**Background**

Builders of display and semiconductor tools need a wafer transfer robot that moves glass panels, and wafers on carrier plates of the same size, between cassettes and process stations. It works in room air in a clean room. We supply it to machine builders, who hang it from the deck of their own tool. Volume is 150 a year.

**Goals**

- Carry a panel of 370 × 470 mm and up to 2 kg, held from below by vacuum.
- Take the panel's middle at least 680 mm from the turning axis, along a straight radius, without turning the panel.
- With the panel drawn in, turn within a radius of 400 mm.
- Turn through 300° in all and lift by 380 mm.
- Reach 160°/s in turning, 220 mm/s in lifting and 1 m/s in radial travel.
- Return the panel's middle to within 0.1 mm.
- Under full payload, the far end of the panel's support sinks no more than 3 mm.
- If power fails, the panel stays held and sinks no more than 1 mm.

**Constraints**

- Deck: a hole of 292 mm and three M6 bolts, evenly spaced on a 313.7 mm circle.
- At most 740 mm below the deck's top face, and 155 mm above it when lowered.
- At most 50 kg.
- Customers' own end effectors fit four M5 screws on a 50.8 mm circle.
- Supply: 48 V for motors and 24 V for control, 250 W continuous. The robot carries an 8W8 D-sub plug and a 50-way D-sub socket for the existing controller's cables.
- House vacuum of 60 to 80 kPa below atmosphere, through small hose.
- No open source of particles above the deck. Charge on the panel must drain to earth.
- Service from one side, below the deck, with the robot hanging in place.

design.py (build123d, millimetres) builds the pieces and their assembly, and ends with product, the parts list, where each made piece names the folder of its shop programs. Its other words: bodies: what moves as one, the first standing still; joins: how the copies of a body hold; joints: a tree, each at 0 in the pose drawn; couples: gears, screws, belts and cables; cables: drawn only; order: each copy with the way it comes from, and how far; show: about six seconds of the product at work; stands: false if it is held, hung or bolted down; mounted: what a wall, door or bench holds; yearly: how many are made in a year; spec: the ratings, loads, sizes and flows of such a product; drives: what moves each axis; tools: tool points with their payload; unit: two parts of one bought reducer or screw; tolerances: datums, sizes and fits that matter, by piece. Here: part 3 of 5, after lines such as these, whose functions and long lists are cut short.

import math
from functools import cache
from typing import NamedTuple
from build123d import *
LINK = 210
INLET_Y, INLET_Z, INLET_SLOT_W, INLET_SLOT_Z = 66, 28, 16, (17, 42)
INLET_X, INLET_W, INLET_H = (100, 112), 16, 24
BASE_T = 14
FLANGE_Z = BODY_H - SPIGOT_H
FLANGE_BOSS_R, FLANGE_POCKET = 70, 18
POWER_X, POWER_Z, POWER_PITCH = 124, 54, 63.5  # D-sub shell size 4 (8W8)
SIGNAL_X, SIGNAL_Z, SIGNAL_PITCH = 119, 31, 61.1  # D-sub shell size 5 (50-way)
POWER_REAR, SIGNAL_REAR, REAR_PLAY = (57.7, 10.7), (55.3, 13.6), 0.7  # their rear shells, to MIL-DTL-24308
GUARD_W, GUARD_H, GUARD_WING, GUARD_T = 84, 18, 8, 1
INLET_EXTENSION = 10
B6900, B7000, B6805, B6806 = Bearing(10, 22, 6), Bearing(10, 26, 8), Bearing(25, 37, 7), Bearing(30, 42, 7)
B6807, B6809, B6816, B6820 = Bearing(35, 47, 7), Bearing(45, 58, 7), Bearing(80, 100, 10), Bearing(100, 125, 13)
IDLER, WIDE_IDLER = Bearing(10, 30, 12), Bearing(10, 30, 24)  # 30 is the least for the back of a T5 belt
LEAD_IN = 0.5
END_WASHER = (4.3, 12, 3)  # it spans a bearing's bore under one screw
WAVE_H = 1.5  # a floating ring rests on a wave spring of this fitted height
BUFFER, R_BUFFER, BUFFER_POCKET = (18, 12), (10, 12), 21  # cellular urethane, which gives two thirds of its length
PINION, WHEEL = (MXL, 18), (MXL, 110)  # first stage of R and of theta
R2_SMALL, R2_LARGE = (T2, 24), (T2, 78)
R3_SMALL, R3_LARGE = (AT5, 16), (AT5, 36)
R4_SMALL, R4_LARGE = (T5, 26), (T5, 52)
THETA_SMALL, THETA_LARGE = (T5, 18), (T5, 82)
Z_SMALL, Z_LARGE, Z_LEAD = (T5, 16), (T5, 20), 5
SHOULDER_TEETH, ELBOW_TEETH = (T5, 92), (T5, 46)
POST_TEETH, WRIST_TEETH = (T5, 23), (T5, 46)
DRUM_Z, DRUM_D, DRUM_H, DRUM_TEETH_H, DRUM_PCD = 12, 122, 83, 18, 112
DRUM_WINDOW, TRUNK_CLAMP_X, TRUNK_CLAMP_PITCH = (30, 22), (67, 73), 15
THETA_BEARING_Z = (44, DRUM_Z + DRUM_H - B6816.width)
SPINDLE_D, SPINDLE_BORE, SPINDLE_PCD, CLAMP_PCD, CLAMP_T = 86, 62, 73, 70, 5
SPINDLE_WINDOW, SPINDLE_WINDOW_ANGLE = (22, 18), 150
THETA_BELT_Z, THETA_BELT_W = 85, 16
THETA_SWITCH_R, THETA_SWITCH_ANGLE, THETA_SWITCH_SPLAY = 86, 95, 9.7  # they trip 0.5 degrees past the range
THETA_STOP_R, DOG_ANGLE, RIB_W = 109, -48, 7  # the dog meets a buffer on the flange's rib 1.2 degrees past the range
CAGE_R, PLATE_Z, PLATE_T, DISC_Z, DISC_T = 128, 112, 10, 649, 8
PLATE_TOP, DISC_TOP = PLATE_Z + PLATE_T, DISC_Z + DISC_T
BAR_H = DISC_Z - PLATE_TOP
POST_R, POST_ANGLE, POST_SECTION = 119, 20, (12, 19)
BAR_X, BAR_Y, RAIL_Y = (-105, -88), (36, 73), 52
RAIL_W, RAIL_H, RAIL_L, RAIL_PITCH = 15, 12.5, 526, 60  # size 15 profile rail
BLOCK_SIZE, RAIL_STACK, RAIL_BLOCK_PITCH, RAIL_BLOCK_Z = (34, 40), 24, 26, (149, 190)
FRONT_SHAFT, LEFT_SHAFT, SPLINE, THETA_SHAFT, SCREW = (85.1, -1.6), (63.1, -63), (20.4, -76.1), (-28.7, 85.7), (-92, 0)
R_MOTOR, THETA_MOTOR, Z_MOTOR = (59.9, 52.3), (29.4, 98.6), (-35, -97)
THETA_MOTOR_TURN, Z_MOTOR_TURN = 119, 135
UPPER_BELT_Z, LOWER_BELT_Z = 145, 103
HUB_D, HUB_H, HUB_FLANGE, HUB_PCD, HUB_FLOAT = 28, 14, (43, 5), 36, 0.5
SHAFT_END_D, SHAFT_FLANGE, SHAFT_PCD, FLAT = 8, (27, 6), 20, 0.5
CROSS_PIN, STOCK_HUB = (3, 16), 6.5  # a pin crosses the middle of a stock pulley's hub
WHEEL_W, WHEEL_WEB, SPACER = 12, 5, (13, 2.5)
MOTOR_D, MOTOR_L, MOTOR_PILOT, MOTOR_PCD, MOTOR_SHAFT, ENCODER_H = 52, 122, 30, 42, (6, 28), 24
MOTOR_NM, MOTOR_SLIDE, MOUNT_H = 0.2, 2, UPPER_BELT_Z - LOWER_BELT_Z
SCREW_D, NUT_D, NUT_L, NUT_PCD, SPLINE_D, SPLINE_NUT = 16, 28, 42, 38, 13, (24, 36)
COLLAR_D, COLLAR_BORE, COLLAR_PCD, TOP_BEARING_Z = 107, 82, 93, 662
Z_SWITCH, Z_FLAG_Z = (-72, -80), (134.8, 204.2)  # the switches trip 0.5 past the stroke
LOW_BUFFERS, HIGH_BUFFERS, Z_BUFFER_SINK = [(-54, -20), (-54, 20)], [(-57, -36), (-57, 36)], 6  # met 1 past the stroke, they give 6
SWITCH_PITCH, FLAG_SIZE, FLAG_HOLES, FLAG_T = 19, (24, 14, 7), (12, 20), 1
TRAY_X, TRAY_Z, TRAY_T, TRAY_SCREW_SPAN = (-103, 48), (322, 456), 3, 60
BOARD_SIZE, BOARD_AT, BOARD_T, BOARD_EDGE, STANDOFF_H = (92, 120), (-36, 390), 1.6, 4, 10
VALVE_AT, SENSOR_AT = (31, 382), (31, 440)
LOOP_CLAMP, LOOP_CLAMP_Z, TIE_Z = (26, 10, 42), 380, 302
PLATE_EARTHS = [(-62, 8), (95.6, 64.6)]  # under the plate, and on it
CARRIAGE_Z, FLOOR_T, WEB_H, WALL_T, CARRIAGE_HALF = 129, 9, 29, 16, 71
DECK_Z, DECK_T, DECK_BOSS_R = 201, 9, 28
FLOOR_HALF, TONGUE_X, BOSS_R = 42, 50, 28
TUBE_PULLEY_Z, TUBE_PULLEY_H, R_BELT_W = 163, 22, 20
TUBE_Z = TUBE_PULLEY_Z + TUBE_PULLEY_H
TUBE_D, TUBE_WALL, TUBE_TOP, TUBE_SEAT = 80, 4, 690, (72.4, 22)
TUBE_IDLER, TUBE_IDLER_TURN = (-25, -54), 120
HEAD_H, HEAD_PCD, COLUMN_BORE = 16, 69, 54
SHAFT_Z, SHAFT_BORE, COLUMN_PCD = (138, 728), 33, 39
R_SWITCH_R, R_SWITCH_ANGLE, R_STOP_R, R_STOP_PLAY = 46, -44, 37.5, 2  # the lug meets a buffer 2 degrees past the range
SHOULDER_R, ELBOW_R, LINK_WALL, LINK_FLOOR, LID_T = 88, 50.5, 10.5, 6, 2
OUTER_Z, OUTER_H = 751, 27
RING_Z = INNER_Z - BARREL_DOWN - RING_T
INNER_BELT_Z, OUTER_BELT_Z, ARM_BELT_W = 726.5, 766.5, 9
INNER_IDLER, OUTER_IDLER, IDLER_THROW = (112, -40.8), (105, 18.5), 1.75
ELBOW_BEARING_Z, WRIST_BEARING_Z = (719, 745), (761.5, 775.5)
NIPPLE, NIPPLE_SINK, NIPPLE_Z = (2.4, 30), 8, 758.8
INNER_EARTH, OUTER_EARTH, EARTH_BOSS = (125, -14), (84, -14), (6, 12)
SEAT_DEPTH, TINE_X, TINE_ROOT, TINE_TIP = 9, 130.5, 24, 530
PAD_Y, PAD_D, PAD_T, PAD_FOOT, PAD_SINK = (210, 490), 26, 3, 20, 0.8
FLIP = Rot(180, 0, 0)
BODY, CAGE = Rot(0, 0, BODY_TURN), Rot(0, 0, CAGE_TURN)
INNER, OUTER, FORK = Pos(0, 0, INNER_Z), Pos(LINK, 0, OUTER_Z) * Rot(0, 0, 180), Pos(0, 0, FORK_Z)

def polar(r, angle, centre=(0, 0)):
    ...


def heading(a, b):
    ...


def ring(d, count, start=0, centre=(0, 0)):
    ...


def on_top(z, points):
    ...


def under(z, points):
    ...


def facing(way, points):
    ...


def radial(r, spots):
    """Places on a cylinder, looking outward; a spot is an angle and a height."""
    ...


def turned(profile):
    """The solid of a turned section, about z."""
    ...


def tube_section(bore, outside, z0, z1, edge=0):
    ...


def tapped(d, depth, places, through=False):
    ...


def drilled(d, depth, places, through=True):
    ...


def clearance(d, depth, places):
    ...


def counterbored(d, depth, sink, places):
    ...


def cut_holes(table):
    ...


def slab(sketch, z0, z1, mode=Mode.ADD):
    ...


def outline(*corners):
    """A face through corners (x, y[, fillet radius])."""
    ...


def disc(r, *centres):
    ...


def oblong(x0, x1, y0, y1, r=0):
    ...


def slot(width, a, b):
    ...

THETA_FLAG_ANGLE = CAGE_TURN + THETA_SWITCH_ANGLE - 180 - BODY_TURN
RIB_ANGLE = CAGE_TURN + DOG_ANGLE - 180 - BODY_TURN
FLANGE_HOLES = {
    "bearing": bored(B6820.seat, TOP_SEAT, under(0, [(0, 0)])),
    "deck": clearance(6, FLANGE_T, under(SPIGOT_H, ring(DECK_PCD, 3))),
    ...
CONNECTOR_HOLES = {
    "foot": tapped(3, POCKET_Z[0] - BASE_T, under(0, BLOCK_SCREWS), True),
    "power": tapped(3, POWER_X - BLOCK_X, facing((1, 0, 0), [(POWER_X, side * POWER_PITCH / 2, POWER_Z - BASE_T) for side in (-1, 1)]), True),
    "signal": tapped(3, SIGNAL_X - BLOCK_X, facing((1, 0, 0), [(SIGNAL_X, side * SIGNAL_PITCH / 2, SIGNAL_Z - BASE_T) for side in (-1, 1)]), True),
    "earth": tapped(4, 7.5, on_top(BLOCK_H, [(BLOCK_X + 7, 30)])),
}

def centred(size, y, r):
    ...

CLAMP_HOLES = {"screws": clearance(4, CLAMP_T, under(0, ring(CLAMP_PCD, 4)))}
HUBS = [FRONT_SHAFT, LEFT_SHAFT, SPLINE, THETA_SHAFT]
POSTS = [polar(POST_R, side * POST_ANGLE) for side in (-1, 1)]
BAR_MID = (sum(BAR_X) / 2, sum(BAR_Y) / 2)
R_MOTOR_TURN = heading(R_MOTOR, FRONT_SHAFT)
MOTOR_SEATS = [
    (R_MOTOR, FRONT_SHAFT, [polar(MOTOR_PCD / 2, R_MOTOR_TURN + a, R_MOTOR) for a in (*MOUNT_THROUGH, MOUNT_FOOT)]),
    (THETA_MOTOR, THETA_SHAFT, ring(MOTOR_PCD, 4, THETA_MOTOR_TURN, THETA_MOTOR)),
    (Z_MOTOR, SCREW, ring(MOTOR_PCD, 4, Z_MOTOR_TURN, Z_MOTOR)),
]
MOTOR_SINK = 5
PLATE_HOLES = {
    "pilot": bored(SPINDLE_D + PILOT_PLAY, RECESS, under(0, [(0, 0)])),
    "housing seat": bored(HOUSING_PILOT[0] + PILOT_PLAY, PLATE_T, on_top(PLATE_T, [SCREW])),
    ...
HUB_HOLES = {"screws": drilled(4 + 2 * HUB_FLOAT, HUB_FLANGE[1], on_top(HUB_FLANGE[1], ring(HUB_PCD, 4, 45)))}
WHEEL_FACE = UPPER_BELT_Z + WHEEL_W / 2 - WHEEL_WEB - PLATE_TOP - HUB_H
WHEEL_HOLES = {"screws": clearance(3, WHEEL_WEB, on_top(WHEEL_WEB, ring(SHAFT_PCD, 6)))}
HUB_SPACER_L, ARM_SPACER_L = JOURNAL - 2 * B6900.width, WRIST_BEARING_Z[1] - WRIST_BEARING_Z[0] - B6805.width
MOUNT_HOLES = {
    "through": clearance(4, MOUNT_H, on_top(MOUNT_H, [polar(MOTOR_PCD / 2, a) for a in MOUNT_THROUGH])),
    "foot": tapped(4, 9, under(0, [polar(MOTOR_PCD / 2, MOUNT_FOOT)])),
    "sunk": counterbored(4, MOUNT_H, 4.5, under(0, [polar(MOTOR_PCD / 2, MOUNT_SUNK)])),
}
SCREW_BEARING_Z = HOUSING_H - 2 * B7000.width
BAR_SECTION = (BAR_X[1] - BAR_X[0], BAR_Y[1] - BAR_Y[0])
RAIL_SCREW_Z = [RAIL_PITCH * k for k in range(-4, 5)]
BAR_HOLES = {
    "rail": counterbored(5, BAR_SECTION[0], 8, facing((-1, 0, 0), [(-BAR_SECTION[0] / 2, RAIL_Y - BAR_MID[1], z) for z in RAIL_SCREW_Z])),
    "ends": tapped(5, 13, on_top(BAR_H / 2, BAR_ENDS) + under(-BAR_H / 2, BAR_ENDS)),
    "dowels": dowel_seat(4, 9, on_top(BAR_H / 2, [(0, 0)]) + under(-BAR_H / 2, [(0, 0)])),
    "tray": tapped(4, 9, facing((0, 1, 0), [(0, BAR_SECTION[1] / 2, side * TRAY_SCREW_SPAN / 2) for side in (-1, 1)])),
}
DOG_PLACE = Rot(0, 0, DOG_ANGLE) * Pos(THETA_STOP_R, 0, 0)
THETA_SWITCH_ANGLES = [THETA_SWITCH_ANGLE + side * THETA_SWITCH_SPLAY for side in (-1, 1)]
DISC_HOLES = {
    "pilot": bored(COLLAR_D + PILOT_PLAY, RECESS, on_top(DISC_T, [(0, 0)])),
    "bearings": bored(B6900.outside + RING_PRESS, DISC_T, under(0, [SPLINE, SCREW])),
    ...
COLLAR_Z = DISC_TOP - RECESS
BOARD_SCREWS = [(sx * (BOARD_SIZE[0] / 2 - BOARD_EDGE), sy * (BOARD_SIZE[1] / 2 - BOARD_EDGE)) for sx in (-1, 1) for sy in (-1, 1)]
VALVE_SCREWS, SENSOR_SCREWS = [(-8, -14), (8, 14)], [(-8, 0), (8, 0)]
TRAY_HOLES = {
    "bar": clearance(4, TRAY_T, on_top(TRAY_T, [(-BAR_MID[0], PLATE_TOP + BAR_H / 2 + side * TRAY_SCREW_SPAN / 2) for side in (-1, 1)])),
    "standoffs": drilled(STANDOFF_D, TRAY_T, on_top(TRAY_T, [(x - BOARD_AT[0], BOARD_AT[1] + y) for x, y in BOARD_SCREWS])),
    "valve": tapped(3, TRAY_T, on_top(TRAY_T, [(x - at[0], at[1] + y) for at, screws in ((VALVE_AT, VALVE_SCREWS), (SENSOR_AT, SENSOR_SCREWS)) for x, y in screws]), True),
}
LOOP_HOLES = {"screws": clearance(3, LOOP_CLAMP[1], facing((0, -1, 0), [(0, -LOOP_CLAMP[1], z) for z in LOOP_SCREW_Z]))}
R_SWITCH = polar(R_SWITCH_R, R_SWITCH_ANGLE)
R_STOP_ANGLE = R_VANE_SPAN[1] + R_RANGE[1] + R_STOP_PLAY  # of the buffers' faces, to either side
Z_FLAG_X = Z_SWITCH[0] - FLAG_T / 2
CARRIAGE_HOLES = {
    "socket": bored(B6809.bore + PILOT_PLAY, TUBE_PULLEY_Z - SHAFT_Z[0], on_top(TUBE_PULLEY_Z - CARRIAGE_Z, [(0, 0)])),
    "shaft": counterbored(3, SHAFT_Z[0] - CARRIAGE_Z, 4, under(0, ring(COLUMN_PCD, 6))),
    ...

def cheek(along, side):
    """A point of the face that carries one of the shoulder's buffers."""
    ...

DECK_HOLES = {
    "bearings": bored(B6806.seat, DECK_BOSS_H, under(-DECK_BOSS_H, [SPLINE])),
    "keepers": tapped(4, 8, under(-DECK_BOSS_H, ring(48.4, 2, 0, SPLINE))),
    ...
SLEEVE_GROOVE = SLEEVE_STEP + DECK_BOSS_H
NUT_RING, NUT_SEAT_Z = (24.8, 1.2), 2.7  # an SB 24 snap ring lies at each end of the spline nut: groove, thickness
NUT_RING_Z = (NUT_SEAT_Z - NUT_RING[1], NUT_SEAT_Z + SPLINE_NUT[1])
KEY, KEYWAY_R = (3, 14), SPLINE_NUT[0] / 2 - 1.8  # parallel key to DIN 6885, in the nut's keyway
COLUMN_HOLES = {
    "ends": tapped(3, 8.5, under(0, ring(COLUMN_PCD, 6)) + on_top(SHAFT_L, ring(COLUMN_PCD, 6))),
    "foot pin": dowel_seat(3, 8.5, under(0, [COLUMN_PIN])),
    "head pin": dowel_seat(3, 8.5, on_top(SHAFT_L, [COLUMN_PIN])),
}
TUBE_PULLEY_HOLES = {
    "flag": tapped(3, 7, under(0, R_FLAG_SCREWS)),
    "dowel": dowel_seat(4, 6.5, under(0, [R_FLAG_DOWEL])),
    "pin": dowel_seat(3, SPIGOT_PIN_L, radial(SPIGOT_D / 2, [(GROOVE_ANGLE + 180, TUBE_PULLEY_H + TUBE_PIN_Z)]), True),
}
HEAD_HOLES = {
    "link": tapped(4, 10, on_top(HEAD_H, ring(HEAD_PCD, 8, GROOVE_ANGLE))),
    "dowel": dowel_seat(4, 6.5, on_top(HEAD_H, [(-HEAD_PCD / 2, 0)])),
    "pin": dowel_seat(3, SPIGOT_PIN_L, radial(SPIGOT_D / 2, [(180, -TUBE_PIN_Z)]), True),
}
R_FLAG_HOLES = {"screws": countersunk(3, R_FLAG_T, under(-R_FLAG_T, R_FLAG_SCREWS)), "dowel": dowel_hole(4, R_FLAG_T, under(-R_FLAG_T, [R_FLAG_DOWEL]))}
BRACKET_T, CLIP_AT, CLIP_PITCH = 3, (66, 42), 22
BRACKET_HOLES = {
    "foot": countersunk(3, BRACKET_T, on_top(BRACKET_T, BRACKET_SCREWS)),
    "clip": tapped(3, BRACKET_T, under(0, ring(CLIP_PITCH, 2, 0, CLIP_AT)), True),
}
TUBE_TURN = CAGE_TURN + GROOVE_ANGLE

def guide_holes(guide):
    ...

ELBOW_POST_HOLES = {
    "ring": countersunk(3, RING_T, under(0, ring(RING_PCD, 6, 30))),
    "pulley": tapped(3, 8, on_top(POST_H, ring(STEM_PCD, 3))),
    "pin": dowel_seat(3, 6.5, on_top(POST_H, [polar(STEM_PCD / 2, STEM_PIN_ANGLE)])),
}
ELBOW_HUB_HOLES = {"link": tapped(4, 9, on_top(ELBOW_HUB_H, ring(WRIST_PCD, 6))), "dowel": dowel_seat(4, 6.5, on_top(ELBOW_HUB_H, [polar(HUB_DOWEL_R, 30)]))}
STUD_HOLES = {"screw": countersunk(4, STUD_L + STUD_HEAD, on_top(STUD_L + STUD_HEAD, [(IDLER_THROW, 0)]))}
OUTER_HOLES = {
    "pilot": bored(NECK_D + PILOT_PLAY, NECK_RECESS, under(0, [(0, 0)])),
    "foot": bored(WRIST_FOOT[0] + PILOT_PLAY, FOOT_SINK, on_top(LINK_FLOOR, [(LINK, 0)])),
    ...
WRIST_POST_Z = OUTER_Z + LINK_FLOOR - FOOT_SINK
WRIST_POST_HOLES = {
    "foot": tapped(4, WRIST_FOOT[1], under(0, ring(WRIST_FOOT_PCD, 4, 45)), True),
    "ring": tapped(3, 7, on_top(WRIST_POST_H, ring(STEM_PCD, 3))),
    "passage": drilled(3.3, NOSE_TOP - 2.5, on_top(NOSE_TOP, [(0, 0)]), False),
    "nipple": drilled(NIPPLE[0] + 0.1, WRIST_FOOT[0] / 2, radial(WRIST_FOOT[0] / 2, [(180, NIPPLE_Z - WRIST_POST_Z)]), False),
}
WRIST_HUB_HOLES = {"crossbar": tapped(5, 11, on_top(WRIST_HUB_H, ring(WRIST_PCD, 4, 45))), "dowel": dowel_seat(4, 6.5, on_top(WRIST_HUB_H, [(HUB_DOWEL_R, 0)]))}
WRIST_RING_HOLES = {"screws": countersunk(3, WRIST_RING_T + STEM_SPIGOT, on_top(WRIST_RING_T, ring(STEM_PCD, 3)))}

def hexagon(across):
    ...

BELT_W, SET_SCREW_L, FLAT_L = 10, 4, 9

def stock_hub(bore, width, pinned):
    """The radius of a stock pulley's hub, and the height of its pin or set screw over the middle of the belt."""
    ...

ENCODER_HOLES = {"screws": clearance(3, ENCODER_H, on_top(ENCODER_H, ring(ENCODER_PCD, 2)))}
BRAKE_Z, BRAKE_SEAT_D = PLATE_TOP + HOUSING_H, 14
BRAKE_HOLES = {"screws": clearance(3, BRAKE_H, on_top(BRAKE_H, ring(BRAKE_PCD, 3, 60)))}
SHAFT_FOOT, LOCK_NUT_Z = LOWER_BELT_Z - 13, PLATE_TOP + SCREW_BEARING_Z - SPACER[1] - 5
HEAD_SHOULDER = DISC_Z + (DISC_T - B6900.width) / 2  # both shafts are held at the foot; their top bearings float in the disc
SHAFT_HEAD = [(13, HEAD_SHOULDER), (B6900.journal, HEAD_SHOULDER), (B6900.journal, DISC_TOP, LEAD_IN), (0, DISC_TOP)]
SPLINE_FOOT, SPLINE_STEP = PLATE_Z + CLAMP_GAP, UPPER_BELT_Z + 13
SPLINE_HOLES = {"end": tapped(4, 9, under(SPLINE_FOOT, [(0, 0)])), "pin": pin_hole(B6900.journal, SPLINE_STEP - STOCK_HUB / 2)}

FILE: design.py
def spline_shaft():
    with BuildPart() as part:
        add(turned([(0, SPLINE_FOOT), (B6900.journal, SPLINE_FOOT, LEAD_IN), (B6900.journal, SPLINE_STEP), (SPLINE_D, SPLINE_STEP), *SHAFT_HEAD]))
        slab(disc(1.2, *ring(SPLINE_D, 2, 90)), SPLINE_STEP, HEAD_SHOULDER, Mode.SUBTRACT)
        cut_holes(SPLINE_HOLES)
    return part.part


def spline_nut():
    with BuildPart() as part:
        add(turned(tube_section(SPLINE_D + 0.1, SPLINE_NUT[0], 0, SPLINE_NUT[1])))
        slab(disc(1.15, *ring(SPLINE_D, 2, 90)), 0, SPLINE_NUT[1])
        slab(oblong(KEYWAY_R, SPLINE_NUT[0], -1.51, 1.51), 10.5, 25.5, Mode.SUBTRACT)  # 3 H8 by 15
    return part.part


def parallel_key():
    side, length = KEY
    with BuildPart() as part:
        extrude(Plane.YZ * slot(side, (0, (side - length) / 2), (0, (length - side) / 2)), amount=side)
    return part.part


@cache
def snap_ring(bore, outside, thick):
    with BuildPart() as part:
        add(turned(tube_section(bore, outside, 0, thick)))
        slab(oblong(0, 20, -2, 2), 0, thick, Mode.SUBTRACT)
    return part.part


def lock_nut():
    with BuildPart() as part:
        slab(hexagon(16), 0, 5)
        slab(disc(5), 0, 5, Mode.SUBTRACT)
    return part.part


RAIL_HOLES = {"screws": tapped(5, 8, facing((-1, 0, 0), [(0, 0, z) for z in RAIL_SCREW_Z]))}
RAIL_BLOCK_HOLES = {"screws": tapped(4, 7, facing((1, 0, 0), [(RAIL_STACK, side * RAIL_BLOCK_PITCH / 2, 0) for side in (-1, 1)]))}


def rail_section(play):
    half = RAIL_W / 2 + play
    side = [(0, half), (6 - play, half), (8, half - 1.5), (10 + play, half), (RAIL_H + play, half)]
    return outline(*[(x, -y) for x, y in side], *reversed(side))


@cache
def rail():
    with BuildPart() as part:
        slab(rail_section(0), -RAIL_L / 2, RAIL_L / 2)
        cut_holes(RAIL_HOLES)
    return part.part


@cache
def rail_block():
    wide, long = BLOCK_SIZE
    with BuildPart() as part:
        slab(oblong(4.5, RAIL_STACK, -wide / 2, wide / 2, 1) - rail_section(0.03), -long / 2, long / 2)
        cut_holes(RAIL_BLOCK_HOLES)
    return part.part


SWITCH_EAR = 2.5
SWITCH_HOLES = {"screws": drilled(3.4, SWITCH_EAR, on_top(SWITCH_EAR, ring(SWITCH_PITCH, 2)))}


@cache
def slotted_switch():
    with BuildPart() as part:
        slab(centred((24.5, 6.4), 0, 1.5), 0, SWITCH_EAR)
        slab(centred((12, 6.4), 0, 0), 0, 10.8)
        slab(centred((3.2, 8), 0, 0), SWITCH_EAR, 11, Mode.SUBTRACT)  # the beam crosses 2 under the top
        cut_holes(SWITCH_HOLES)
    return part.part


@cache
def buffer(d, length):
    with BuildPart() as part:
        add(turned([(0, 0), (d, 0), (d, length, 1), (0, length)]))
    return part.part


def suction_pad():
    """A thin lip round three ribs that the glass is drawn down on."""
    floor = PAD_SINK + 0.6
    with BuildPart() as part:
        add(turned([(2.5, 0), (PAD_FOOT, 0), (PAD_FOOT, floor - 0.4), (PAD_D, PAD_T - 0.4), (PAD_D, PAD_T), (PAD_D - 1, PAD_T), (PAD_FOOT - 1, floor), (2.5, floor)]))
        for angle in (0, 120, 240):
            slab(slot(2, polar(3.5, angle), polar(7.5, angle)), floor, PAD_T - 0.6)
    return part.part


def d_shell(long, high):
    lean = high * math.tan(math.radians(10))
    return outline((-long / 2, high / 2, 2.5), (lean - long / 2, -high / 2, 2.5), (long / 2 - lean, -high / 2, 2.5), (long / 2, high / 2, 2.5))


def d_sub(flange, pitch, shell, rear):
    """Flange, shell and rear body of a D-sub connector that stands on z = 0."""
    slab(centred(flange, 0, 1), 0, 1)
    slab(d_shell(*shell), 0, 7)
    slab(centred(rear, 0, 3), -8, 0)
    slab(disc(1.6, *ring(pitch, 2)), 0, 1, Mode.SUBTRACT)


def power_plug():
    with BuildPart() as part:
        d_sub((69.3, 12.5), POWER_PITCH, (56.4, 9.4), POWER_REAR)
        slab(d_shell(55.4, 8.4), 1, 7, Mode.SUBTRACT)
        slab(disc(1.8, *[(6.35 * (k - 3.5), 0) for k in range(8)]), 1, 6.5)
    return part.part


def signal_socket():
    with BuildPart() as part:
        d_sub((66.9, 15.4), SIGNAL_PITCH, (52.4, 10.9), SIGNAL_REAR)
        slab(disc(0.6, *[(2.77 * (k - (count - 1) / 2), y) for y, count in ((2.84, 17), (0, 16), (-2.84, 17)) for k in range(count)]), 3, 7, Mode.SUBTRACT)
    return part.part


@cache
def jack_screw():
    with BuildPart() as part:
        slab(hexagon(4.75), 0, 5)
        slab(disc(1.5), -7, 0)
        slab(disc(1.3), 1, 5, Mode.SUBTRACT)
    return part.part


BARB_L, HOSE_D = 10, 3


@cache
def barb():
    with BuildPart() as part:
        slab(hexagon(7), 0, 3)
        add(turned([(0, -4), (5, -4, 0.4), (5, 0), (2.4, 0), (2.4, BARB_L), (0, BARB_L)]))
        slab(disc(0.8), -4, BARB_L, Mode.SUBTRACT)
    return part.part


EXTENSION_HOLES = {"port": tapped(5, 5, on_top(INLET_EXTENSION, [(0, 0)]), True)}


def inlet_extension():
    with BuildPart() as part:
        slab(hexagon(7), 0, INLET_EXTENSION)
        add(turned([(0, -4), (5, -4, 0.4), (5, 0), (0, 0)]))
        slab(disc(1.25), -4, INLET_EXTENSION, Mode.SUBTRACT)
        cut_holes(EXTENSION_HOLES)
    return part.part


def dust_cap():
    with BuildPart() as part:
        add(turned([(2.4, 0), (9, 0), (9, 1.5), (6, 1.5), (6, 7), (8, 7), (8, 10, 1), (0, 10), (0, 7.5), (2.4, 7.5)]))
    return part.part


LUG_L, LUG_T = 12, 0.8


@cache
def ring_lug():
    with BuildPart() as part:
        slab(disc(4) + oblong(0, LUG_L, -2, 2) - disc(2.15), 0, LUG_T)
    return part.part


VALVE, SENSOR = (30, 42, 22), (26, 20, 17)
VALVE_PORT, SENSOR_PORT = (-20, 0, 15), (-19, 0, 7)  # tips of the elbow barb from the inlet, and of the barb to the fork


def valve():
    wide, high, thick = VALVE
    with BuildPart() as part:
        slab(centred((wide, high), 0, 1), 0, thick)
        slab(oblong(-12, 12, -high / 2 - 36, 0, 2), 1, thick - 1)  # the coil
        x, y, z = VALVE_PORT
        extrude(Plane.YZ.offset(-wide / 2) * Pos(y + 9, z) * hexagon(7), amount=x - 3 + wide / 2)
        extrude(Plane.XZ.offset(-y) * disc(1.2, (x, z)), amount=-7)
        extrude(Plane.XZ.offset(-high / 2) * disc(1.2, (0, 7)), amount=-6)  # to the vacuum switch and the fork
        extrude(Plane.YZ.offset(wide / 2) * disc(3.5, (y + 9, z)), amount=5)  # the filter on the vent
        cut_holes({"screws": clearance(3, thick, on_top(thick, VALVE_SCREWS))})
    return part.part


def vacuum_switch():
    with BuildPart() as part:
        slab(centred(SENSOR[:2], 0, 1), 0, SENSOR[2])
        extrude(Plane.XZ.offset(SENSOR[1] / 2) * disc(1.2, (0, 7)), amount=6)
        extrude(Plane.YZ.offset(SENSOR_PORT[0]) * disc(1.2, SENSOR_PORT[1:]), amount=6)
        cut_holes({"screws": clearance(3, SENSOR[2], on_top(SENSOR[2], SENSOR_SCREWS))})
    return part.part


CLIP_H, CLIP_GAP = 5, 2.8


def cable_clip():
    with BuildPart() as part:
        slab(centred((CLIP_PITCH + 8, 10), 0, 2), 0, CLIP_H)
        slab(centred((14, 12), 0, 0), 0, CLIP_GAP, Mode.SUBTRACT)
        slab(disc(1.7, *ring(CLIP_PITCH, 2)), 0, CLIP_H, Mode.SUBTRACT)
    return part.part


LEAD_CLIP_H = 7


@cache
def lead_clip():
    with BuildPart() as part:
        slab(centred((10, 10), 0, 1), 0, 1.5)
        slab(centred((6, 4), 0, 0), 0, LEAD_CLIP_H + 3)
        extrude(Plane.XZ * disc(1.6, (0, LEAD_CLIP_H)), amount=2, both=True, mode=Mode.SUBTRACT)
    return part.part

def cable_tie():
    x, y = (size / 2 for size in POST_SECTION)
    with BuildPart() as part:
        slab(oblong(-x - 2.6, x + 1, -y - 1, y + 1, 1), 0, 2.5)
        slab(outline((x, -y), (x, y), (-x, y), (-x - 1.6, 1), (-x - 1.6, -1), (-x, -y)), 0, 2.5, Mode.SUBTRACT)
    return part.part


TRUNK_D, TRUNK_LEVELS, TRUNK_CLAMP_H = 6, (4, 10.5), 15
TRUNK_CLAMP_HOLES = {"screws": counterbored(3, TRUNK_CLAMP_H, 5, on_top(TRUNK_CLAMP_H, ring(TRUNK_CLAMP_PITCH, 2, 90)))}


@cache
def trunk_clamp():
    with BuildPart() as part:
        slab(centred((10, TRUNK_CLAMP_PITCH + 8), 0, 2), 0, TRUNK_CLAMP_H)
        extrude(Plane.YZ * disc(TRUNK_D / 2, *[(0, level) for level in TRUNK_LEVELS]), amount=5, both=True, mode=Mode.SUBTRACT)
        cut_holes(TRUNK_CLAMP_HOLES)
    return part.part


@cache
def o_ring(bore, cord):
    with BuildPart() as part:
        Torus((bore + cord) / 2, cord / 2)
    return part.part


# ================================================================ where every copy stands
COPIES = {}  # piece: the body and the place of each copy
SCREWS = {}  # piece: its standard


def fit(piece, body, *places):
    """Enters copies of a piece, and gives their names."""
    row = COPIES.setdefault(piece, [])
    row += [(body, place) for place in places]
    return [f"{piece}-{k + 1}" for k in range(len(row) - len(places), len(row))]


def place_of(copy):
    piece, _, number = copy.rpartition("-")
    return COPIES[piece][int(number) - 1][1]


def axis_of(place):
    return [round(v, 4) for v in (place * Pos(0, 0, 1)).position - place.position]


UP, DOWN = [0, 0, 1], [0, 0, -1]
JOINS = []


def put(copies, way=None, travel=60):
    return [{"put": copies, "from": way, "travel": travel} if way else {"put": copies}]


def joined(how, copies, other):
    JOINS.extend([copy, other, how] for copy in copies)
    return copies


def along_axes(copies, travel):
    """Steps for copies that go in along their own axes."""
    ways = {}
    for copy in copies:
        ways.setdefault(tuple(axis_of(place_of(copy))), []).append(copy)
    return [step for way, some in ways.items() for step in put(some, list(way), travel)]


def screws(piece, standard, body, places):
    SCREWS[piece] = standard
    return along_axes(fit(piece, body, *places), int(standard.split("x")[1]) + 8)


def group(name, steps, way, travel):
    return [{"group": name, "steps": steps}, *put(["@" + name], way, travel)]


def bearing(kind, place, shaft, housing, way, seat, journal=None, travel=60):
    """Both rings of a bearing, between two bodies: a light press in the seat (K7) and on the journal (k5), where these are named."""
    rings = [(fit(f"{kind} inner ring", shaft, place), journal), (fit(f"{kind} outer ring", housing, place), seat)]
    return put([copy for one, tight in rings for copy in (joined("press", one, tight) if tight else one)], way, travel)


def bearing_pair(kind, places, size, spacer_piece, shaft, housing, seat, journal):
    """A bearing from below, the spacer that stands on its inner ring, and a bearing from above."""
    low = bearing(f"{kind} bearing", places[0], shaft, housing, DOWN, seat, journal)
    between = put(fit(spacer_piece, shaft, places[0] * Pos(0, 0, size.width)), UP)
    return low + between + bearing(f"{kind} bearing", places[1], shaft, housing, UP, seat, journal)


def cage(at=(0, 0), z=0, turn=0):
    return CAGE * Pos(*at, z) * Rot(0, 0, turn)


def panel(frame, origin, x_way, z_way):
    return frame * Location(Plane(origin=origin, x_dir=x_way, z_dir=z_way))


STOCK_PULLEYS = {  # teeth, bore, belt width, pinned, flanged; a set screw on a flat serves up to 0.75 N m, and a belt slides on over a plain pulley
    "Motor pinion": (PINION, MOTOR_SHAFT[0], BELT_W, False, True), "Z motor pulley": (Z_SMALL, MOTOR_SHAFT[0], BELT_W, False, True), "Screw pulley": (Z_LARGE, SHAFT_END_D, BELT_W, False, False),
    "Second stage pinion": (R2_SMALL, SHAFT_END_D, BELT_W, True, True), "Third stage pinion": (R3_SMALL, SHAFT_END_D, BELT_W, True, True),
    "Third stage pulley": (R3_LARGE, B6900.bore, BELT_W, True, False), "Theta pinion": (THETA_SMALL, B6900.bore, THETA_BELT_W, True, True),
}


def pulley(piece, body, place, way):
    """A stock pulley and its cross pin or set screw."""
    (hub, level), copy = stock_hub(*STOCK_PULLEYS[piece][1:4]), fit(piece, body, place)
    if STOCK_PULLEYS[piece][3]:  # the pin springs against shaft and hub alike, and is drawn shut
        return put(copy, way, 40) + along_axes(joined("press", fit("Cross pin", body, place * radial(-CROSS_PIN[1] / 2, [(0, level)])[0]), *copy), 20)
    return put(copy, way, 40) + screws("Pulley set screw, thread lock", f"ISO4026 M3x{SET_SCREW_L}", body, [place * radial(hub, [(0, level)])[0]])


BELTS = {
    "R first belt": ([(R_MOTOR, PINION), (FRONT_SHAFT, WHEEL)], 9.5),
    "R second belt": ([(FRONT_SHAFT, R2_SMALL), (LEFT_SHAFT, R2_LARGE)], BELT_W),
    "R third belt": ([(LEFT_SHAFT, R3_SMALL), (SPLINE, R3_LARGE)], BELT_W),
    "Tube belt": ([(SPLINE, R4_SMALL), ((0, 0), R4_LARGE), (TUBE_IDLER, WIDE_IDLER.outside)], R_BELT_W),
    "Theta first belt": ([(THETA_MOTOR, PINION), (THETA_SHAFT, WHEEL)], 9.5),
    "Theta belt": ([(THETA_SHAFT, THETA_SMALL), ((0, 0), THETA_LARGE)], THETA_BELT_W),
    "Z belt": ([(Z_MOTOR, Z_SMALL), (SCREW, Z_LARGE)], BELT_W),
    "Inner arm belt": ([((0, 0), SHOULDER_TEETH), (INNER_IDLER, IDLER.outside), ((LINK, 0), ELBOW_TEETH)], ARM_BELT_W),
    "Outer arm belt": ([((0, 0), POST_TEETH), ((LINK, 0), WRIST_TEETH), (OUTER_IDLER, IDLER.outside)], ARM_BELT_W),
}


def lay_belt(piece, body, place):
    # An endless belt is looped over its shafts before the pieces that shut it in, and laid on its wheels at this step
    return [{"put": fit(piece, body, place), "in_place": "wound"}]


def motor_unit(axis, place, pinion, *more):
    body = f"{axis} rotor"
    return group(f"{axis} motor", [
        *put(fit("Motor stator", "cage", place) + fit("Motor rotor", body, place)),
        *pulley(pinion, body, place * Pos(0, 0, LOWER_BELT_Z - PLATE_TOP), DOWN),
        *put(fit("Encoder", "cage", place * Pos(0, 0, MOTOR_L)), UP, 30),
        *screws("Encoder screw", "ISO4762 M3x30", "cage", ENCODER_HOLES["screws"].seats(place * Pos(0, 0, MOTOR_L))),
        *more,
    ], UP, 600)


def pins(piece, body, frame, holes, sunk, into):
    """Dowel pins, pressed so deep into their seats."""
    return along_axes(joined("press", fit(piece, body, *[frame * place * Pos(0, 0, -sunk) for place in holes.places]), into), 30)


def bonded(piece, body, places, onto):
    return along_axes(joined("glue", fit(piece, body, *places), onto), 15)


def sprung_in(piece, body, *places):
    return [{"put": fit(piece, body, *places), "in_place": "opened"}]


def earth(body, place):
    """A lug on a bared spot, its serrated washer and its screw; the lug's tail lies along x."""
    way = axis_of(place)
    lug, washer = put(fit("Earth lug", body, place), way, 15), put(fit("Earth lock washer", body, place * Pos(0, 0, LUG_T)), way, 15)
    return lug + washer + screws("Earth screw", "ISO4762 M4x8", body, [place * Pos(0, 0, LUG_T + 1)])


def guide_in(link, piece, place, guide):
    return put(fit(piece, link, place), UP, 20) + screws("Guide screw", "ISO10642 M3x10", link, guide_holes(guide)["screws"].seats(place))


def switch(body, place):
    return put(fit("Limit switch", body, place), axis_of(place), 30) + screws("Switch screw", "ISO7380 M3x8", body, SWITCH_HOLES["screws"].seats(place))


def flag(body, place):
    return put(fit("Switch flag", body, place), axis_of(place), 30) + screws("Flag screw", "ISO7380 M3x6", body, [place * Pos(x, 0, FLAG_T) for x in FLAG_HOLES])


def end_screw(body, place):
    return put(fit("End washer", body, place), axis_of(place), 20) + screws("End screw, thread lock", "ISO4762 M4x10", body, [place * Pos(0, 0, END_WASHER[2])])


def strain_relief(body, place):
    return put(fit("Cable clamp", body, place), axis_of(place), 30) + screws("Cable clamp screw", "ISO7380 M3x16", body, TRUNK_CLAMP_HOLES["screws"].seats(place))


def wheel_on_shaft(shaft, wheel, body, place):
    face = place * Pos(0, 0, WHEEL_FACE)
    return [*put(fit(shaft, body, place), axis_of(place)), *put(fit(wheel, body, face), axis_of(place)), *screws("Pulley screw, thread lock", "ISO7380 M3x10", body, WHEEL_HOLES["screws"].seats(face))]


def idler(link, frame, at, boss):
    foot, body = frame * Pos(*at, boss), link.replace("link", "idler")
    return [
        *put(fit("Bearing spacer", link, foot), UP),
        *put(fit("Idler sleeve", link, foot * Pos(0, 0, SPACER[1])) + fit("Idler roller", body, foot * Pos(0, 0, SPACER[1])), UP),
        *put(fit("Idler stud", link, foot), UP), *screws("Idler screw, thread lock", "ISO10642 M4x22", link, STUD_HOLES["screw"].seats(foot)),
    ]


PLATE, DISC, CARRIAGE, DECK = cage(z=PLATE_Z), cage(z=DISC_Z), cage(z=CARRIAGE_Z), cage(z=DECK_Z)
BARS = [cage(BAR_MID, PLATE_TOP + BAR_H / 2), cage((BAR_MID[0], -BAR_MID[1]), PLATE_TOP + BAR_H / 2) * FLIP]
SHAFT_BODIES = ["front shaft", "left shaft", "spline", "theta shaft"]
SHAFTS = ["Reduction shaft-1", "Reduction shaft-2", "Spline shaft-1", "Theta shaft-1"]
FRONT, LEFT, THETA = (cage(at, z, heading((0, 0), at)) for at, z in ((FRONT_SHAFT, PLATE_TOP + HUB_H), (LEFT_SHAFT, PLATE_Z), (THETA_SHAFT, PLATE_Z)))
SLEEVE, SCREW_AXIS, HOUSING = cage(SPLINE, TUBE_PULLEY_Z, -90), cage(SCREW, 0, 180), cage(SCREW, PLATE_TOP)
TRAY = panel(CAGE, (0, BAR_Y[1], 0), (-1, 0, 0), (0, 1, 0))
BOARD = TRAY * Pos(-BOARD_AT[0], BOARD_AT[1], STANDOFF_H)
VALVE_PLACE, SENSOR_PLACE = (TRAY * Pos(-x, z, TRAY_T) for x, z in (VALVE_AT, SENSOR_AT))
LOOP = cage(POSTS[1], LOOP_CLAMP_Z, POST_ANGLE) * Pos(0, -POST_SECTION[1] / 2, 0)
BRACKET = panel(CAGE, (0, -FLOOR_HALF, CARRIAGE_Z), (1, 0, 0), (0, -1, 0))
CABLE_CLIP = BRACKET * Pos(*CLIP_AT, 0) * FLIP
MOTORS = {"R": cage(R_MOTOR, PLATE_TOP + MOUNT_H, R_MOTOR_TURN + 90), "theta": cage(THETA_MOTOR, PLATE_TOP, THETA_MOTOR_TURN), "Z": cage(Z_MOTOR, PLATE_TOP, Z_MOTOR_TURN)}
FLANGE, BLOCK = BODY * Pos(0, 0, FLANGE_Z), BODY * Pos(0, 0, BASE_T)
POWER, GUARD = (panel(BODY, (x, 0, z), (0, 1, 0), (1, 0, 0)) for x, z in ((POWER_X, POWER_Z), (SIGNAL_X, SIGNAL_Z)))
INLET_OUT, INLET_IN = (panel(BODY, (x, INLET_Y, INLET_Z), (0, 1, 0), (way, 0, 0)) for x, way in ((INLET_X[1], 1), (INLET_X[0], -1)))
EARTHS = {
    "block": BLOCK * CONNECTOR_HOLES["earth"].places[0] * Rot(0, 0, 180),
    "under": cage(PLATE_EARTHS[0], PLATE_Z, SPINDLE_WINDOW_ANGLE - 90) * FLIP, "plate": cage(PLATE_EARTHS[1], PLATE_TOP, POST_ANGLE - 90),
    "inner": INNER * Pos(*INNER_EARTH, EARTH_BOSS[1]) * Rot(0, 0, 90), "outer": OUTER * Pos(*OUTER_EARTH, EARTH_BOSS[1]) * Rot(0, 0, 90),
}
Z_LEADS, BRAKE_LEAD = (-94.7, -BAR_Y[1] - LEAD_CLIP_H), (BAR_X[0] - LEAD_CLIP_H, 42)  # they rise in clips on the rail bars
EARTH_CLIP = BODY * Pos(90, 24, BASE_T) * Rot(0, 0, 90)
ELBOW_CLIP = INNER * Pos(139, -6.5, LINK_FLOOR) * Rot(0, 0, -90)  # it keeps the elbow's pull off the earth lug
LEAD_CLIPS = [
    [panel(CAGE, (BAR_X[0], BRAKE_LEAD[1], z), (0, -1, 0), (-1, 0, 0)) for z in (200, 250)],
    [panel(CAGE, (Z_LEADS[0], -BAR_Y[1], z), (1, 0, 0), (0, -1, 0)) for z in (170, 225, 530, 590)],
]
TUBE, HEAD = (Pos(0, 0, z) * Rot(0, 0, TUBE_TURN) for z in (TUBE_Z, TUBE_TOP))
ELBOW, COLUMN, TUBE_PULLEY, MOUNT = Pos(LINK, 0, 0), cage(z=SHAFT_Z[0]), cage(z=TUBE_PULLEY_Z), cage(R_MOTOR, PLATE_TOP, R_MOTOR_TURN)
ELBOW_POST, ELBOW_HUB = (ELBOW * Pos(0, 0, z) for z in (RING_Z, ELBOW_BEARING_Z[0]))
WRIST_POST, WRIST_HUB = OUTER * Pos(LINK, 0, WRIST_POST_Z - OUTER_Z), Pos(0, 0, WRIST_BEARING_Z[0])
TINES = [FORK * Pos(side * TINE_X, 0, SEAT_DEPTH) for side in (-1, 1)]
CAGE_X = axis_of(CAGE * Rot(0, 90, 0))
Z_FLAGS = [panel(CAGE, (Z_FLAG_X, -CARRIAGE_HALF, z), (1, 0, 0), (0, -1, 0)) for z in Z_FLAG_Z]

HANGER = cage(TUBE_IDLER, DECK_Z, TUBE_IDLER_TURN) * FLIP
HANGER_STEPS = [
    *put(fit("Long idler stud", "carriage", HANGER)),
    *put(fit("Wide idler sleeve", "carriage", HANGER * Pos(0, 0, SPACER[1] + HUB_SPACER_L)) + fit("Wide idler roller", "tube idler", HANGER * Pos(0, 0, SPACER[1] + HUB_SPACER_L)), UP),
    *put(fit("Hub spacer", "carriage", HANGER * Pos(0, 0, SPACER[1])), UP),
    *put(fit("Bearing spacer", "carriage", HANGER), UP),
]
DECK_STEPS = [
    *put(fit("Carriage deck", "carriage", DECK)),
    *(step for k in (1, 2) for step in bearing("Sleeve bearing", cage(SPLINE, DECK_Z - k * B6806.width), "spline nut", "carriage", DOWN, "Carriage deck-1")),
    *screws("Keeper screw, thread lock", "ISO7380 M4x6", "carriage", DECK_HOLES["keepers"].seats(DECK)),
    *group("tube idler", HANGER_STEPS, DOWN, 50), *screws("Stud screw, thread lock", "ISO4762 M4x12", "carriage", DECK_HOLES["idler"].seats(DECK)),
    *flag("carriage", Z_FLAGS[1]),
]
SPLINE_NUT_PLACE = SLEEVE * Pos(0, 0, NUT_SEAT_Z)
SPLINE_STEPS = [
    *put(fit("Spline shaft", "spline", cage(SPLINE, 0, -90)) + fit("Spline nut", "spline nut", SPLINE_NUT_PLACE)),
    *put(fit("Spline nut key", "spline nut", SPLINE_NUT_PLACE * Pos(KEYWAY_R, 0, SPLINE_NUT[1] / 2)), axis_of(SLEEVE * Rot(0, 90, 0)), 10),
    *put(fit("Spline pulley", "spline nut", SLEEVE), UP, 520),
    *sprung_in("Spline nut ring", "spline nut", *[SLEEVE * Pos(0, 0, z) for z in NUT_RING_Z]),
    *pulley("Third stage pulley", "spline", cage(SPLINE, UPPER_BELT_Z, -90), DOWN),
]
TUBE_STEPS = [
    *put(fit("Tube pulley", "inner link", TUBE_PULLEY)),
    *put(joined("glue", fit("Outer tube", "inner link", TUBE), "Tube pulley-1"), UP),
    *put(joined("glue", fit("Tube head", "inner link", HEAD), "Outer tube-1"), UP),
    *pins("Clocking pin", "inner link", TUBE_PULLEY, TUBE_PULLEY_HOLES["pin"], 8.2, "Tube pulley-1"), *pins("Clocking pin", "inner link", HEAD, HEAD_HOLES["pin"], 8.2, "Tube head-1"),
    *bearing("Column bearing", Pos(0, 0, TUBE_PULLEY_Z), "carriage", "inner link", DOWN, "Tube pulley-1"),
    *bearing("Column bearing", Pos(0, 0, TUBE_TOP + HEAD_H - B6809.width), "carriage", "inner link", UP, "Tube head-1"),
    *pins("Short dowel", "inner link", TUBE_PULLEY, TUBE_PULLEY_HOLES["dowel"], 6, "Tube pulley-1"), *pins("Short dowel", "inner link", HEAD, HEAD_HOLES["dowel"], 6, "Tube head-1"),
    *put(fit("Home flag ring", "inner link", TUBE_PULLEY), DOWN),
    *screws("Flag ring screw, thread lock", "ISO10642 M3x10", "inner link", R_FLAG_HOLES["screws"].seats(TUBE_PULLEY)),
]
CARRIAGE_STEPS = [
    *put(fit("Carriage", "carriage", CARRIAGE)),
    *group("inner shaft", put(fit("Inner shaft", "carriage", COLUMN)) + pins("Clocking pin", "carriage", COLUMN, COLUMN_HOLES["foot pin"], 8, "Inner shaft-1"), UP, 60),
    *screws("Column screw", "ISO4762 M3x12", "carriage", CARRIAGE_HOLES["shaft"].seats(CARRIAGE)),
    *pins("Dowel", "carriage", CARRIAGE, CARRIAGE_HOLES["dowels"], 8, "Carriage-1"),
    *switch("carriage", cage(R_SWITCH, CARRIAGE_Z + FLOOR_T, R_SWITCH_ANGLE)), *flag("carriage", Z_FLAGS[0]),
    *put(fit("Loop bracket", "carriage", BRACKET), axis_of(BRACKET)),
    *screws("Bracket screw", "ISO10642 M3x8", "carriage", BRACKET_HOLES["foot"].seats(BRACKET)),
    *put(fit("Cable clip", "carriage", CABLE_CLIP), axis_of(CABLE_CLIP), 10),
    *screws("Switch screw", "ISO7380 M3x8", "carriage", [CABLE_CLIP * Pos(*p, CLIP_H) for p in ring(CLIP_PITCH, 2)]),
]
BAR_STEPS = [[
    *put(fit("Rail bar", "cage", bar)),
    *put(fit("Rail", "cage", bar * Pos(BAR_SECTION[0] / 2, RAIL_Y - BAR_MID[1], 0)) + fit("Rail block", "carriage", *[cage((BAR_X[1], side * RAIL_Y), z) for z in RAIL_BLOCK_Z]), CAGE_X),
    *screws("Rail screw", "ISO4762 M5x16", "cage", BAR_HOLES["rail"].seats(bar)),
    *pins("Dowel", "cage", bar, BAR_HOLES["dowels"], 8, f"Rail bar-{k}"), *bonded("Lead clip", "cage", clips, f"Rail bar-{k}"),
] for k, side, bar, clips in zip((1, 2), (1, -1), BARS, LEAD_CLIPS)]
R_BUFFERS = [CAGE * facing((*polar(1, side * (R_STOP_ANGLE - 90)), 0), [(*cheek(R_STOP_R, side), CARRIAGE_Z + WEB_H - R_BUFFER[0] / 2)])[0] for side in (-1, 1)]
DISC_STEPS = [
    *put(fit("Upper disc", "cage", DISC)),
    *put(fit("Top collar", "cage", cage(z=COLLAR_Z)), UP),
    *screws("Collar screw", "ISO10642 M4x12", "cage", DISC_HOLES["collar"].seats(DISC)),
    *put(fit("Theta stop dog", "cage", DISC * DOG_PLACE), DOWN), *screws("Dog screw, thread lock", "ISO10642 M5x16", "cage", DISC_HOLES["dog"].seats(DISC)),
    *(step for a in THETA_SWITCH_ANGLES for step in switch("cage", cage(polar(THETA_SWITCH_R, a), DISC_TOP, a))),
    *switch("cage", cage(Z_SWITCH, DISC_Z) * FLIP),
    *bonded("Stop buffer", "cage", [DISC * p for p in under(Z_BUFFER_SINK, HIGH_BUFFERS)], "Upper disc-1"),
]
TRAY_STEPS = [
    *put(fit("Service tray", "cage", TRAY)),
    # Self-clinching standoffs, drawn without their knurled heads
    *put(joined("press", fit("Standoff", "cage", *[TRAY * p * Pos(0, 0, -TRAY_T) for p in TRAY_HOLES["standoffs"].places]), "Service tray-1"), axis_of(TRAY * FLIP), 20),
    *put(fit("Interface board", "cage", BOARD), axis_of(TRAY)),
    *screws("Board screw", "ISO7380 M3x6", "cage", [BOARD * Pos(*p, BOARD_T) for p in BOARD_SCREWS]),
    *put(fit("Vacuum valve", "cage", VALVE_PLACE) + fit("Vacuum switch", "cage", SENSOR_PLACE), axis_of(TRAY)),
    *screws("Valve screw", "ISO4762 M3x25", "cage", [VALVE_PLACE * Pos(*p, VALVE[2]) for p in VALVE_SCREWS]),
    *screws("Sensor screw", "ISO4762 M3x20", "cage", [SENSOR_PLACE * Pos(*p, SENSOR[2]) for p in SENSOR_SCREWS]),
]
DRUM_STEPS = [
    *put(fit("Theta drum", "frame", BODY * Pos(0, 0, DRUM_Z))),
    *bearing_pair("Theta", [Pos(0, 0, z) for z in THETA_BEARING_Z], B6816, "Theta spacer", "cage", "frame", "Theta drum-1", "Theta spindle-1"),
]
CLAMP, WINDOW = cage(z=THETA_BEARING_Z[0] - CLAMP_T), cage(turn=SPINDLE_WINDOW_ANGLE)
CAGE_STEPS = [
    *put(fit("Transmission plate", "cage", PLATE)),
    *put(fit("Theta spindle", "cage", cage(z=THETA_BEARING_Z[0])), DOWN),
    *screws("Spindle screw", "ISO10642 M5x16", "cage", PLATE_HOLES["spindle"].seats(PLATE)),
    *put(fit("Shaft hub", "cage", *[cage(at, PLATE_TOP) for at in HUBS]), UP),
    *screws("Hub screw", "ISO4762 M4x12", "cage", [p for at in HUBS for p in HUB_HOLES["screws"].seats(cage(at, PLATE_TOP))]),
    *(step for k, (at, body) in enumerate(zip(HUBS, SHAFT_BODIES), 1)
      for step in bearing_pair("Shaft", [cage(at, PLATE_Z), cage(at, PLATE_TOP + HUB_H - B6900.width)], B6900, "Hub spacer", body, "cage", f"Shaft hub-{k}", SHAFTS[k - 1])),
    *wheel_on_shaft("Reduction shaft", "First stage pulley", "front shaft", FRONT),
    *put(fit("Screw housing", "cage", HOUSING), UP),
    *screws("Housing screw", "ISO4762 M4x12", "cage", PLATE_HOLES["housing"].seats(PLATE)),
    *(step for k in (0, 1) for step in bearing("Screw bearing", HOUSING * Pos(0, 0, SCREW_BEARING_Z + k * B7000.width), "screw", "cage", UP, "Screw housing-1")),
    *put(fit("Z brake", "cage", cage(SCREW, BRAKE_Z)) + fit("Z brake rotor", "screw", SCREW_AXIS * Pos(0, 0, BRAKE_Z)), UP),
    *screws("Brake screw", "ISO4762 M3x20", "cage", BRAKE_HOLES["screws"].seats(cage(SCREW, BRAKE_Z))),
    *switch("cage", cage(Z_SWITCH, PLATE_TOP)),
    *bonded("Stop buffer", "cage", [PLATE * p for p in on_top(PLATE_T - Z_BUFFER_SINK, LOW_BUFFERS)], "Transmission plate-1"),
    *earth("cage", EARTHS["under"]), *earth("cage", EARTHS["plate"]),
    *put(fit("Ball screw", "screw", SCREW_AXIS) + fit("Ball nut", "carriage", cage(SCREW, DECK_Z)), UP, 80),
    *put(fit("Bearing spacer", "screw", cage(SCREW, LOCK_NUT_Z + 5)), DOWN), *put(fit("Lock nut, thread lock", "screw", cage(SCREW, LOCK_NUT_Z)), DOWN),
    *(step for k, steps in enumerate(BAR_STEPS, 1) for step in group(f"rail {k}", steps, UP, 60)),
    *screws("Bar screw", "ISO4762 M5x16", "cage", PLATE_HOLES["bars"].seats(PLATE)),
    *group("carriage", CARRIAGE_STEPS, UP, 560),
    *screws("Rail block screw", "ISO4762 M4x22", "carriage", [CARRIAGE * p * Pos(0, 0, -WALL_T) * FLIP for p in CARRIAGE_HOLES["blocks"].places]),
    *put(joined("glue", fit("R stop buffer", "carriage", *R_BUFFERS), "Carriage-1"), UP, 30),
    *wheel_on_shaft("Reduction shaft", "Second stage pulley", "left shaft", LEFT * FLIP),
    *put(fit("Bearing spacer", "left shaft", cage(LEFT_SHAFT, PLATE_TOP + HUB_H)), UP),
    *pulley("Third stage pinion", "left shaft", LEFT * Pos(0, 0, UPPER_BELT_Z - PLATE_Z), UP),
    *put(fit("Bearing spacer", "spline", cage(SPLINE, PLATE_TOP + HUB_H)), UP),
    *group("spline", SPLINE_STEPS, UP, 80), *end_screw("spline", cage(SPLINE, PLATE_Z) * FLIP),
    *lay_belt("R third belt", "cage", cage(z=UPPER_BELT_Z)),
    *group("tube", TUBE_STEPS, UP, 600),
    *lay_belt("Tube belt", "carriage", cage(z=TUBE_PULLEY_Z + TUBE_PULLEY_H / 2)),
    *group("deck", DECK_STEPS, UP, 660),
    *screws("Deck screw", "ISO4762 M5x12", "carriage", DECK_HOLES["wall"].seats(DECK)), *screws("Ball nut screw", "ISO4762 M5x12", "carriage", DECK_HOLES["nut"].seats(DECK)),
    *sprung_in("Sleeve circlip", "spline nut", SLEEVE * Pos(0, 0, SLEEVE_GROOVE)),
    *put(fit("Cage post", "cage", *[cage(at, PLATE_TOP, side * POST_ANGLE) for at, side in zip(POSTS, (-1, 1))]), UP),
    *screws("Bar screw", "ISO4762 M5x16", "cage", PLATE_HOLES["posts"].seats(PLATE)),
    {"put": joined("tie", fit("Cable tie", "cage", cage(POSTS[1], TIE_Z, POST_ANGLE)), "Cage post-2"), "in_place": "tied"},
    *motor_unit("R", MOTORS["R"], "Motor pinion", *put(fit("Motor mount", "cage", MOUNT), DOWN), *screws("Mount screw", "ISO4762 M4x45", "cage", MOUNT_HOLES["sunk"].seats(MOUNT))),
    *motor_unit("theta", MOTORS["theta"], "Motor pinion"), *motor_unit("Z", MOTORS["Z"], "Z motor pulley"),
    *screws("R motor screw", "ISO4762 M4x55", "cage", [PLATE * p for p in under(MOTOR_SINK, MOTOR_SEATS[0][2][:2])]),
    *screws("Motor screw", "ISO4762 M4x12", "cage", [PLATE * p for p in under(MOTOR_SINK, MOTOR_SEATS[0][2][2:] + MOTOR_SEATS[1][2] + MOTOR_SEATS[2][2])]),
    *wheel_on_shaft("Theta shaft", "First stage pulley", "theta shaft", THETA * FLIP),
    *end_screw("theta shaft", cage(THETA_SHAFT, PLATE_TOP + HUB_H)),
    *put(fit("Bearing spacer", "front shaft", cage(FRONT_SHAFT, PLATE_Z - SPACER[1])), DOWN),
    *pulley("Second stage pinion", "front shaft", FRONT * Pos(0, 0, LOWER_BELT_Z - PLATE_TOP - HUB_H) * FLIP, DOWN),
    *pulley("Screw pulley", "screw", SCREW_AXIS * Pos(0, 0, LOWER_BELT_Z) * FLIP, DOWN),
    *pulley("Theta pinion", "theta shaft", THETA * Pos(0, 0, THETA_BELT_Z - PLATE_Z) * FLIP, DOWN),
    *lay_belt("R first belt", "cage", cage(z=UPPER_BELT_Z)),
    *(step for piece in ("R second belt", "Theta first belt", "Z belt") for step in lay_belt(piece, "cage", cage(z=LOWER_BELT_Z))),
    *strain_relief("cage", WINDOW * Pos(TRUNK_CLAMP_X[1], 0, PLATE_Z) * FLIP),
    *group("drum", DRUM_STEPS, DOWN, 90),
    *put(fit("Theta clamp ring", "cage", CLAMP), DOWN),
    *screws("Clamp ring screw", "ISO4762 M4x12", "cage", CLAMP_HOLES["screws"].seats(CLAMP)),
    *lay_belt("Theta belt", "cage", cage(z=THETA_BELT_Z)),
    *group("tray", TRAY_STEPS, axis_of(TRAY), 60),
    *screws("Tray screw, thread lock", "ISO7380 M4x10", "cage", TRAY_HOLES["bar"].seats(TRAY)),
    *put(fit("Loop clamp", "cage", LOOP), axis_of(LOOP * Rot(90, 0, 0)), 20),
    *screws("Loop clamp screw", "ISO7380 M3x16", "cage", LOOP_HOLES["screws"].seats(LOOP)),

    *(step for at, body, shaft in ((SPLINE, "spline", "Spline shaft-1"), (SCREW, "screw", "Ball screw-1")) for step in bearing("Floating bearing", cage(at, HEAD_SHOULDER), body, "cage", UP, None, shaft)),
    *group("disc", DISC_STEPS, UP, 110),
    *screws("Disc screw", "ISO10642 M5x16", "cage", DISC_HOLES["bars"].seats(DISC)),
    *put(fit("Top bearing spring", "cage", Pos(0, 0, TOP_BEARING_Z - WAVE_H)), UP, 40),
]
BLOCK_STEPS = [
    *put(fit("Connector block", "frame", BLOCK)),
    *put(fit("Connector guard", "frame", GUARD), axis_of(GUARD)),
    *put(fit("Power plug", "frame", POWER) + fit("Signal socket", "frame", GUARD * Pos(0, 0, GUARD_T)), axis_of(POWER)),
    *put(fit("Jack screw", "frame", *[POWER * Pos(*p, 1) for p in ring(POWER_PITCH, 2)], *[GUARD * Pos(*p, GUARD_T + 1) for p in ring(SIGNAL_PITCH, 2)]), axis_of(POWER)),
    *earth("frame", EARTHS["block"]),
]
INLET_BARB = INLET_OUT * Pos(0, 0, INLET_EXTENSION)
INLET_STEPS = [
    *put(fit("Inlet block", "frame", BLOCK)),
    *along_axes(fit("Inlet extension", "frame", INLET_OUT), 20), *along_axes(fit("Hose barb", "frame", INLET_BARB, INLET_IN), 20),
    *put(joined("press", fit("Dust cap", "frame", INLET_BARB * Pos(0, 0, 3)), "Hose barb-1"), axis_of(INLET_OUT), 20),
]
RIB = FLANGE * Rot(0, 0, RIB_ANGLE)
FLANGE_STEPS = [
    *put(fit("Top flange", "frame", FLANGE)),
    *bearing("Top bearing", Pos(0, 0, TOP_BEARING_Z), "cage", "frame", DOWN, "Top flange-1"),
    *flag("frame", FLANGE * Rot(0, 0, THETA_FLAG_ANGLE) * Pos(THETA_SWITCH_R - FLAG_T / 2, 0, FLANGE_POCKET) * FLIP),
    *bonded("Stop buffer", "frame", [RIB * facing((0, side, 0), [(THETA_STOP_R, side * RIB_W / 2, FLANGE_POCKET - BUFFER[0] / 2 - 0.2)])[0] for side in (-1, 1)], "Top flange-1"),
    *screws("Cover peg, thread lock", "ISO7380 M3x6", "frame", FLANGE_HOLES["cover"].seats(FLANGE)),
]
INNER_STEPS = [
    *put(fit("Inner link", "inner link", INNER)),
    *put(fit("Elbow post", "inner link", ELBOW_POST), DOWN, 80),
    *screws("Elbow ring screw", "ISO10642 M3x10", "inner link", ELBOW_POST_HOLES["ring"].seats(ELBOW_POST)),
    *earth("inner link", EARTHS["inner"]), *bonded("Lead clip", "inner link", [ELBOW_CLIP], "Inner link-1"),
]
ELBOW_STEPS = [
    *put(fit("Elbow hub", "outer link", ELBOW_HUB)),
    *bearing("Elbow bearing", ELBOW_HUB, "inner link", "outer link", DOWN, "Elbow hub-1"),
    *bearing("Arm bearing", ELBOW * Pos(0, 0, ELBOW_BEARING_Z[1]), "inner link", "outer link", UP, "Elbow hub-1"),
    *pins("Short dowel", "outer link", ELBOW_HUB, ELBOW_HUB_HOLES["dowel"], 6, "Elbow hub-1"),
]
WRIST_STEPS = [
    *put(fit("Wrist hub", "fork", WRIST_HUB)),
    *bearing_pair("Wrist", [Pos(0, 0, z) for z in WRIST_BEARING_Z], B6805, "Arm spacer", "outer link", "fork", "Wrist hub-1", "Wrist post-1"),
    *pins("Short dowel", "fork", WRIST_HUB, WRIST_HUB_HOLES["dowel"], 6, "Wrist hub-1"),
]
WRIST_CAP = Rot(0, 0, 180) * Pos(0, 0, WRIST_BEARING_Z[1] + B6805.width)
OUTER_STEPS = [
    *put(fit("Outer link", "outer link", OUTER)),
    *put(fit("Wrist post", "outer link", WRIST_POST), UP),
    *screws("Wrist post screw", "ISO10642 M4x10", "outer link", OUTER_HOLES["post"].seats(OUTER)),
    *bonded("Hose nipple", "outer link", [WRIST_POST * p * Pos(0, 0, -NIPPLE_SINK) for p in WRIST_POST_HOLES["nipple"].places], "Wrist post-1"),
    *earth("outer link", EARTHS["outer"]),
    # The wrist is pressed onto its post by a sleeve on the inner rings, with the link's underside flat on the anvil
    *group("wrist", WRIST_STEPS, UP, 60),
    *put(fit("Wrist ring", "outer link", WRIST_CAP), UP), *screws("Wrist ring screw", "ISO10642 M3x10", "outer link", WRIST_RING_HOLES["screws"].seats(WRIST_CAP)),
]
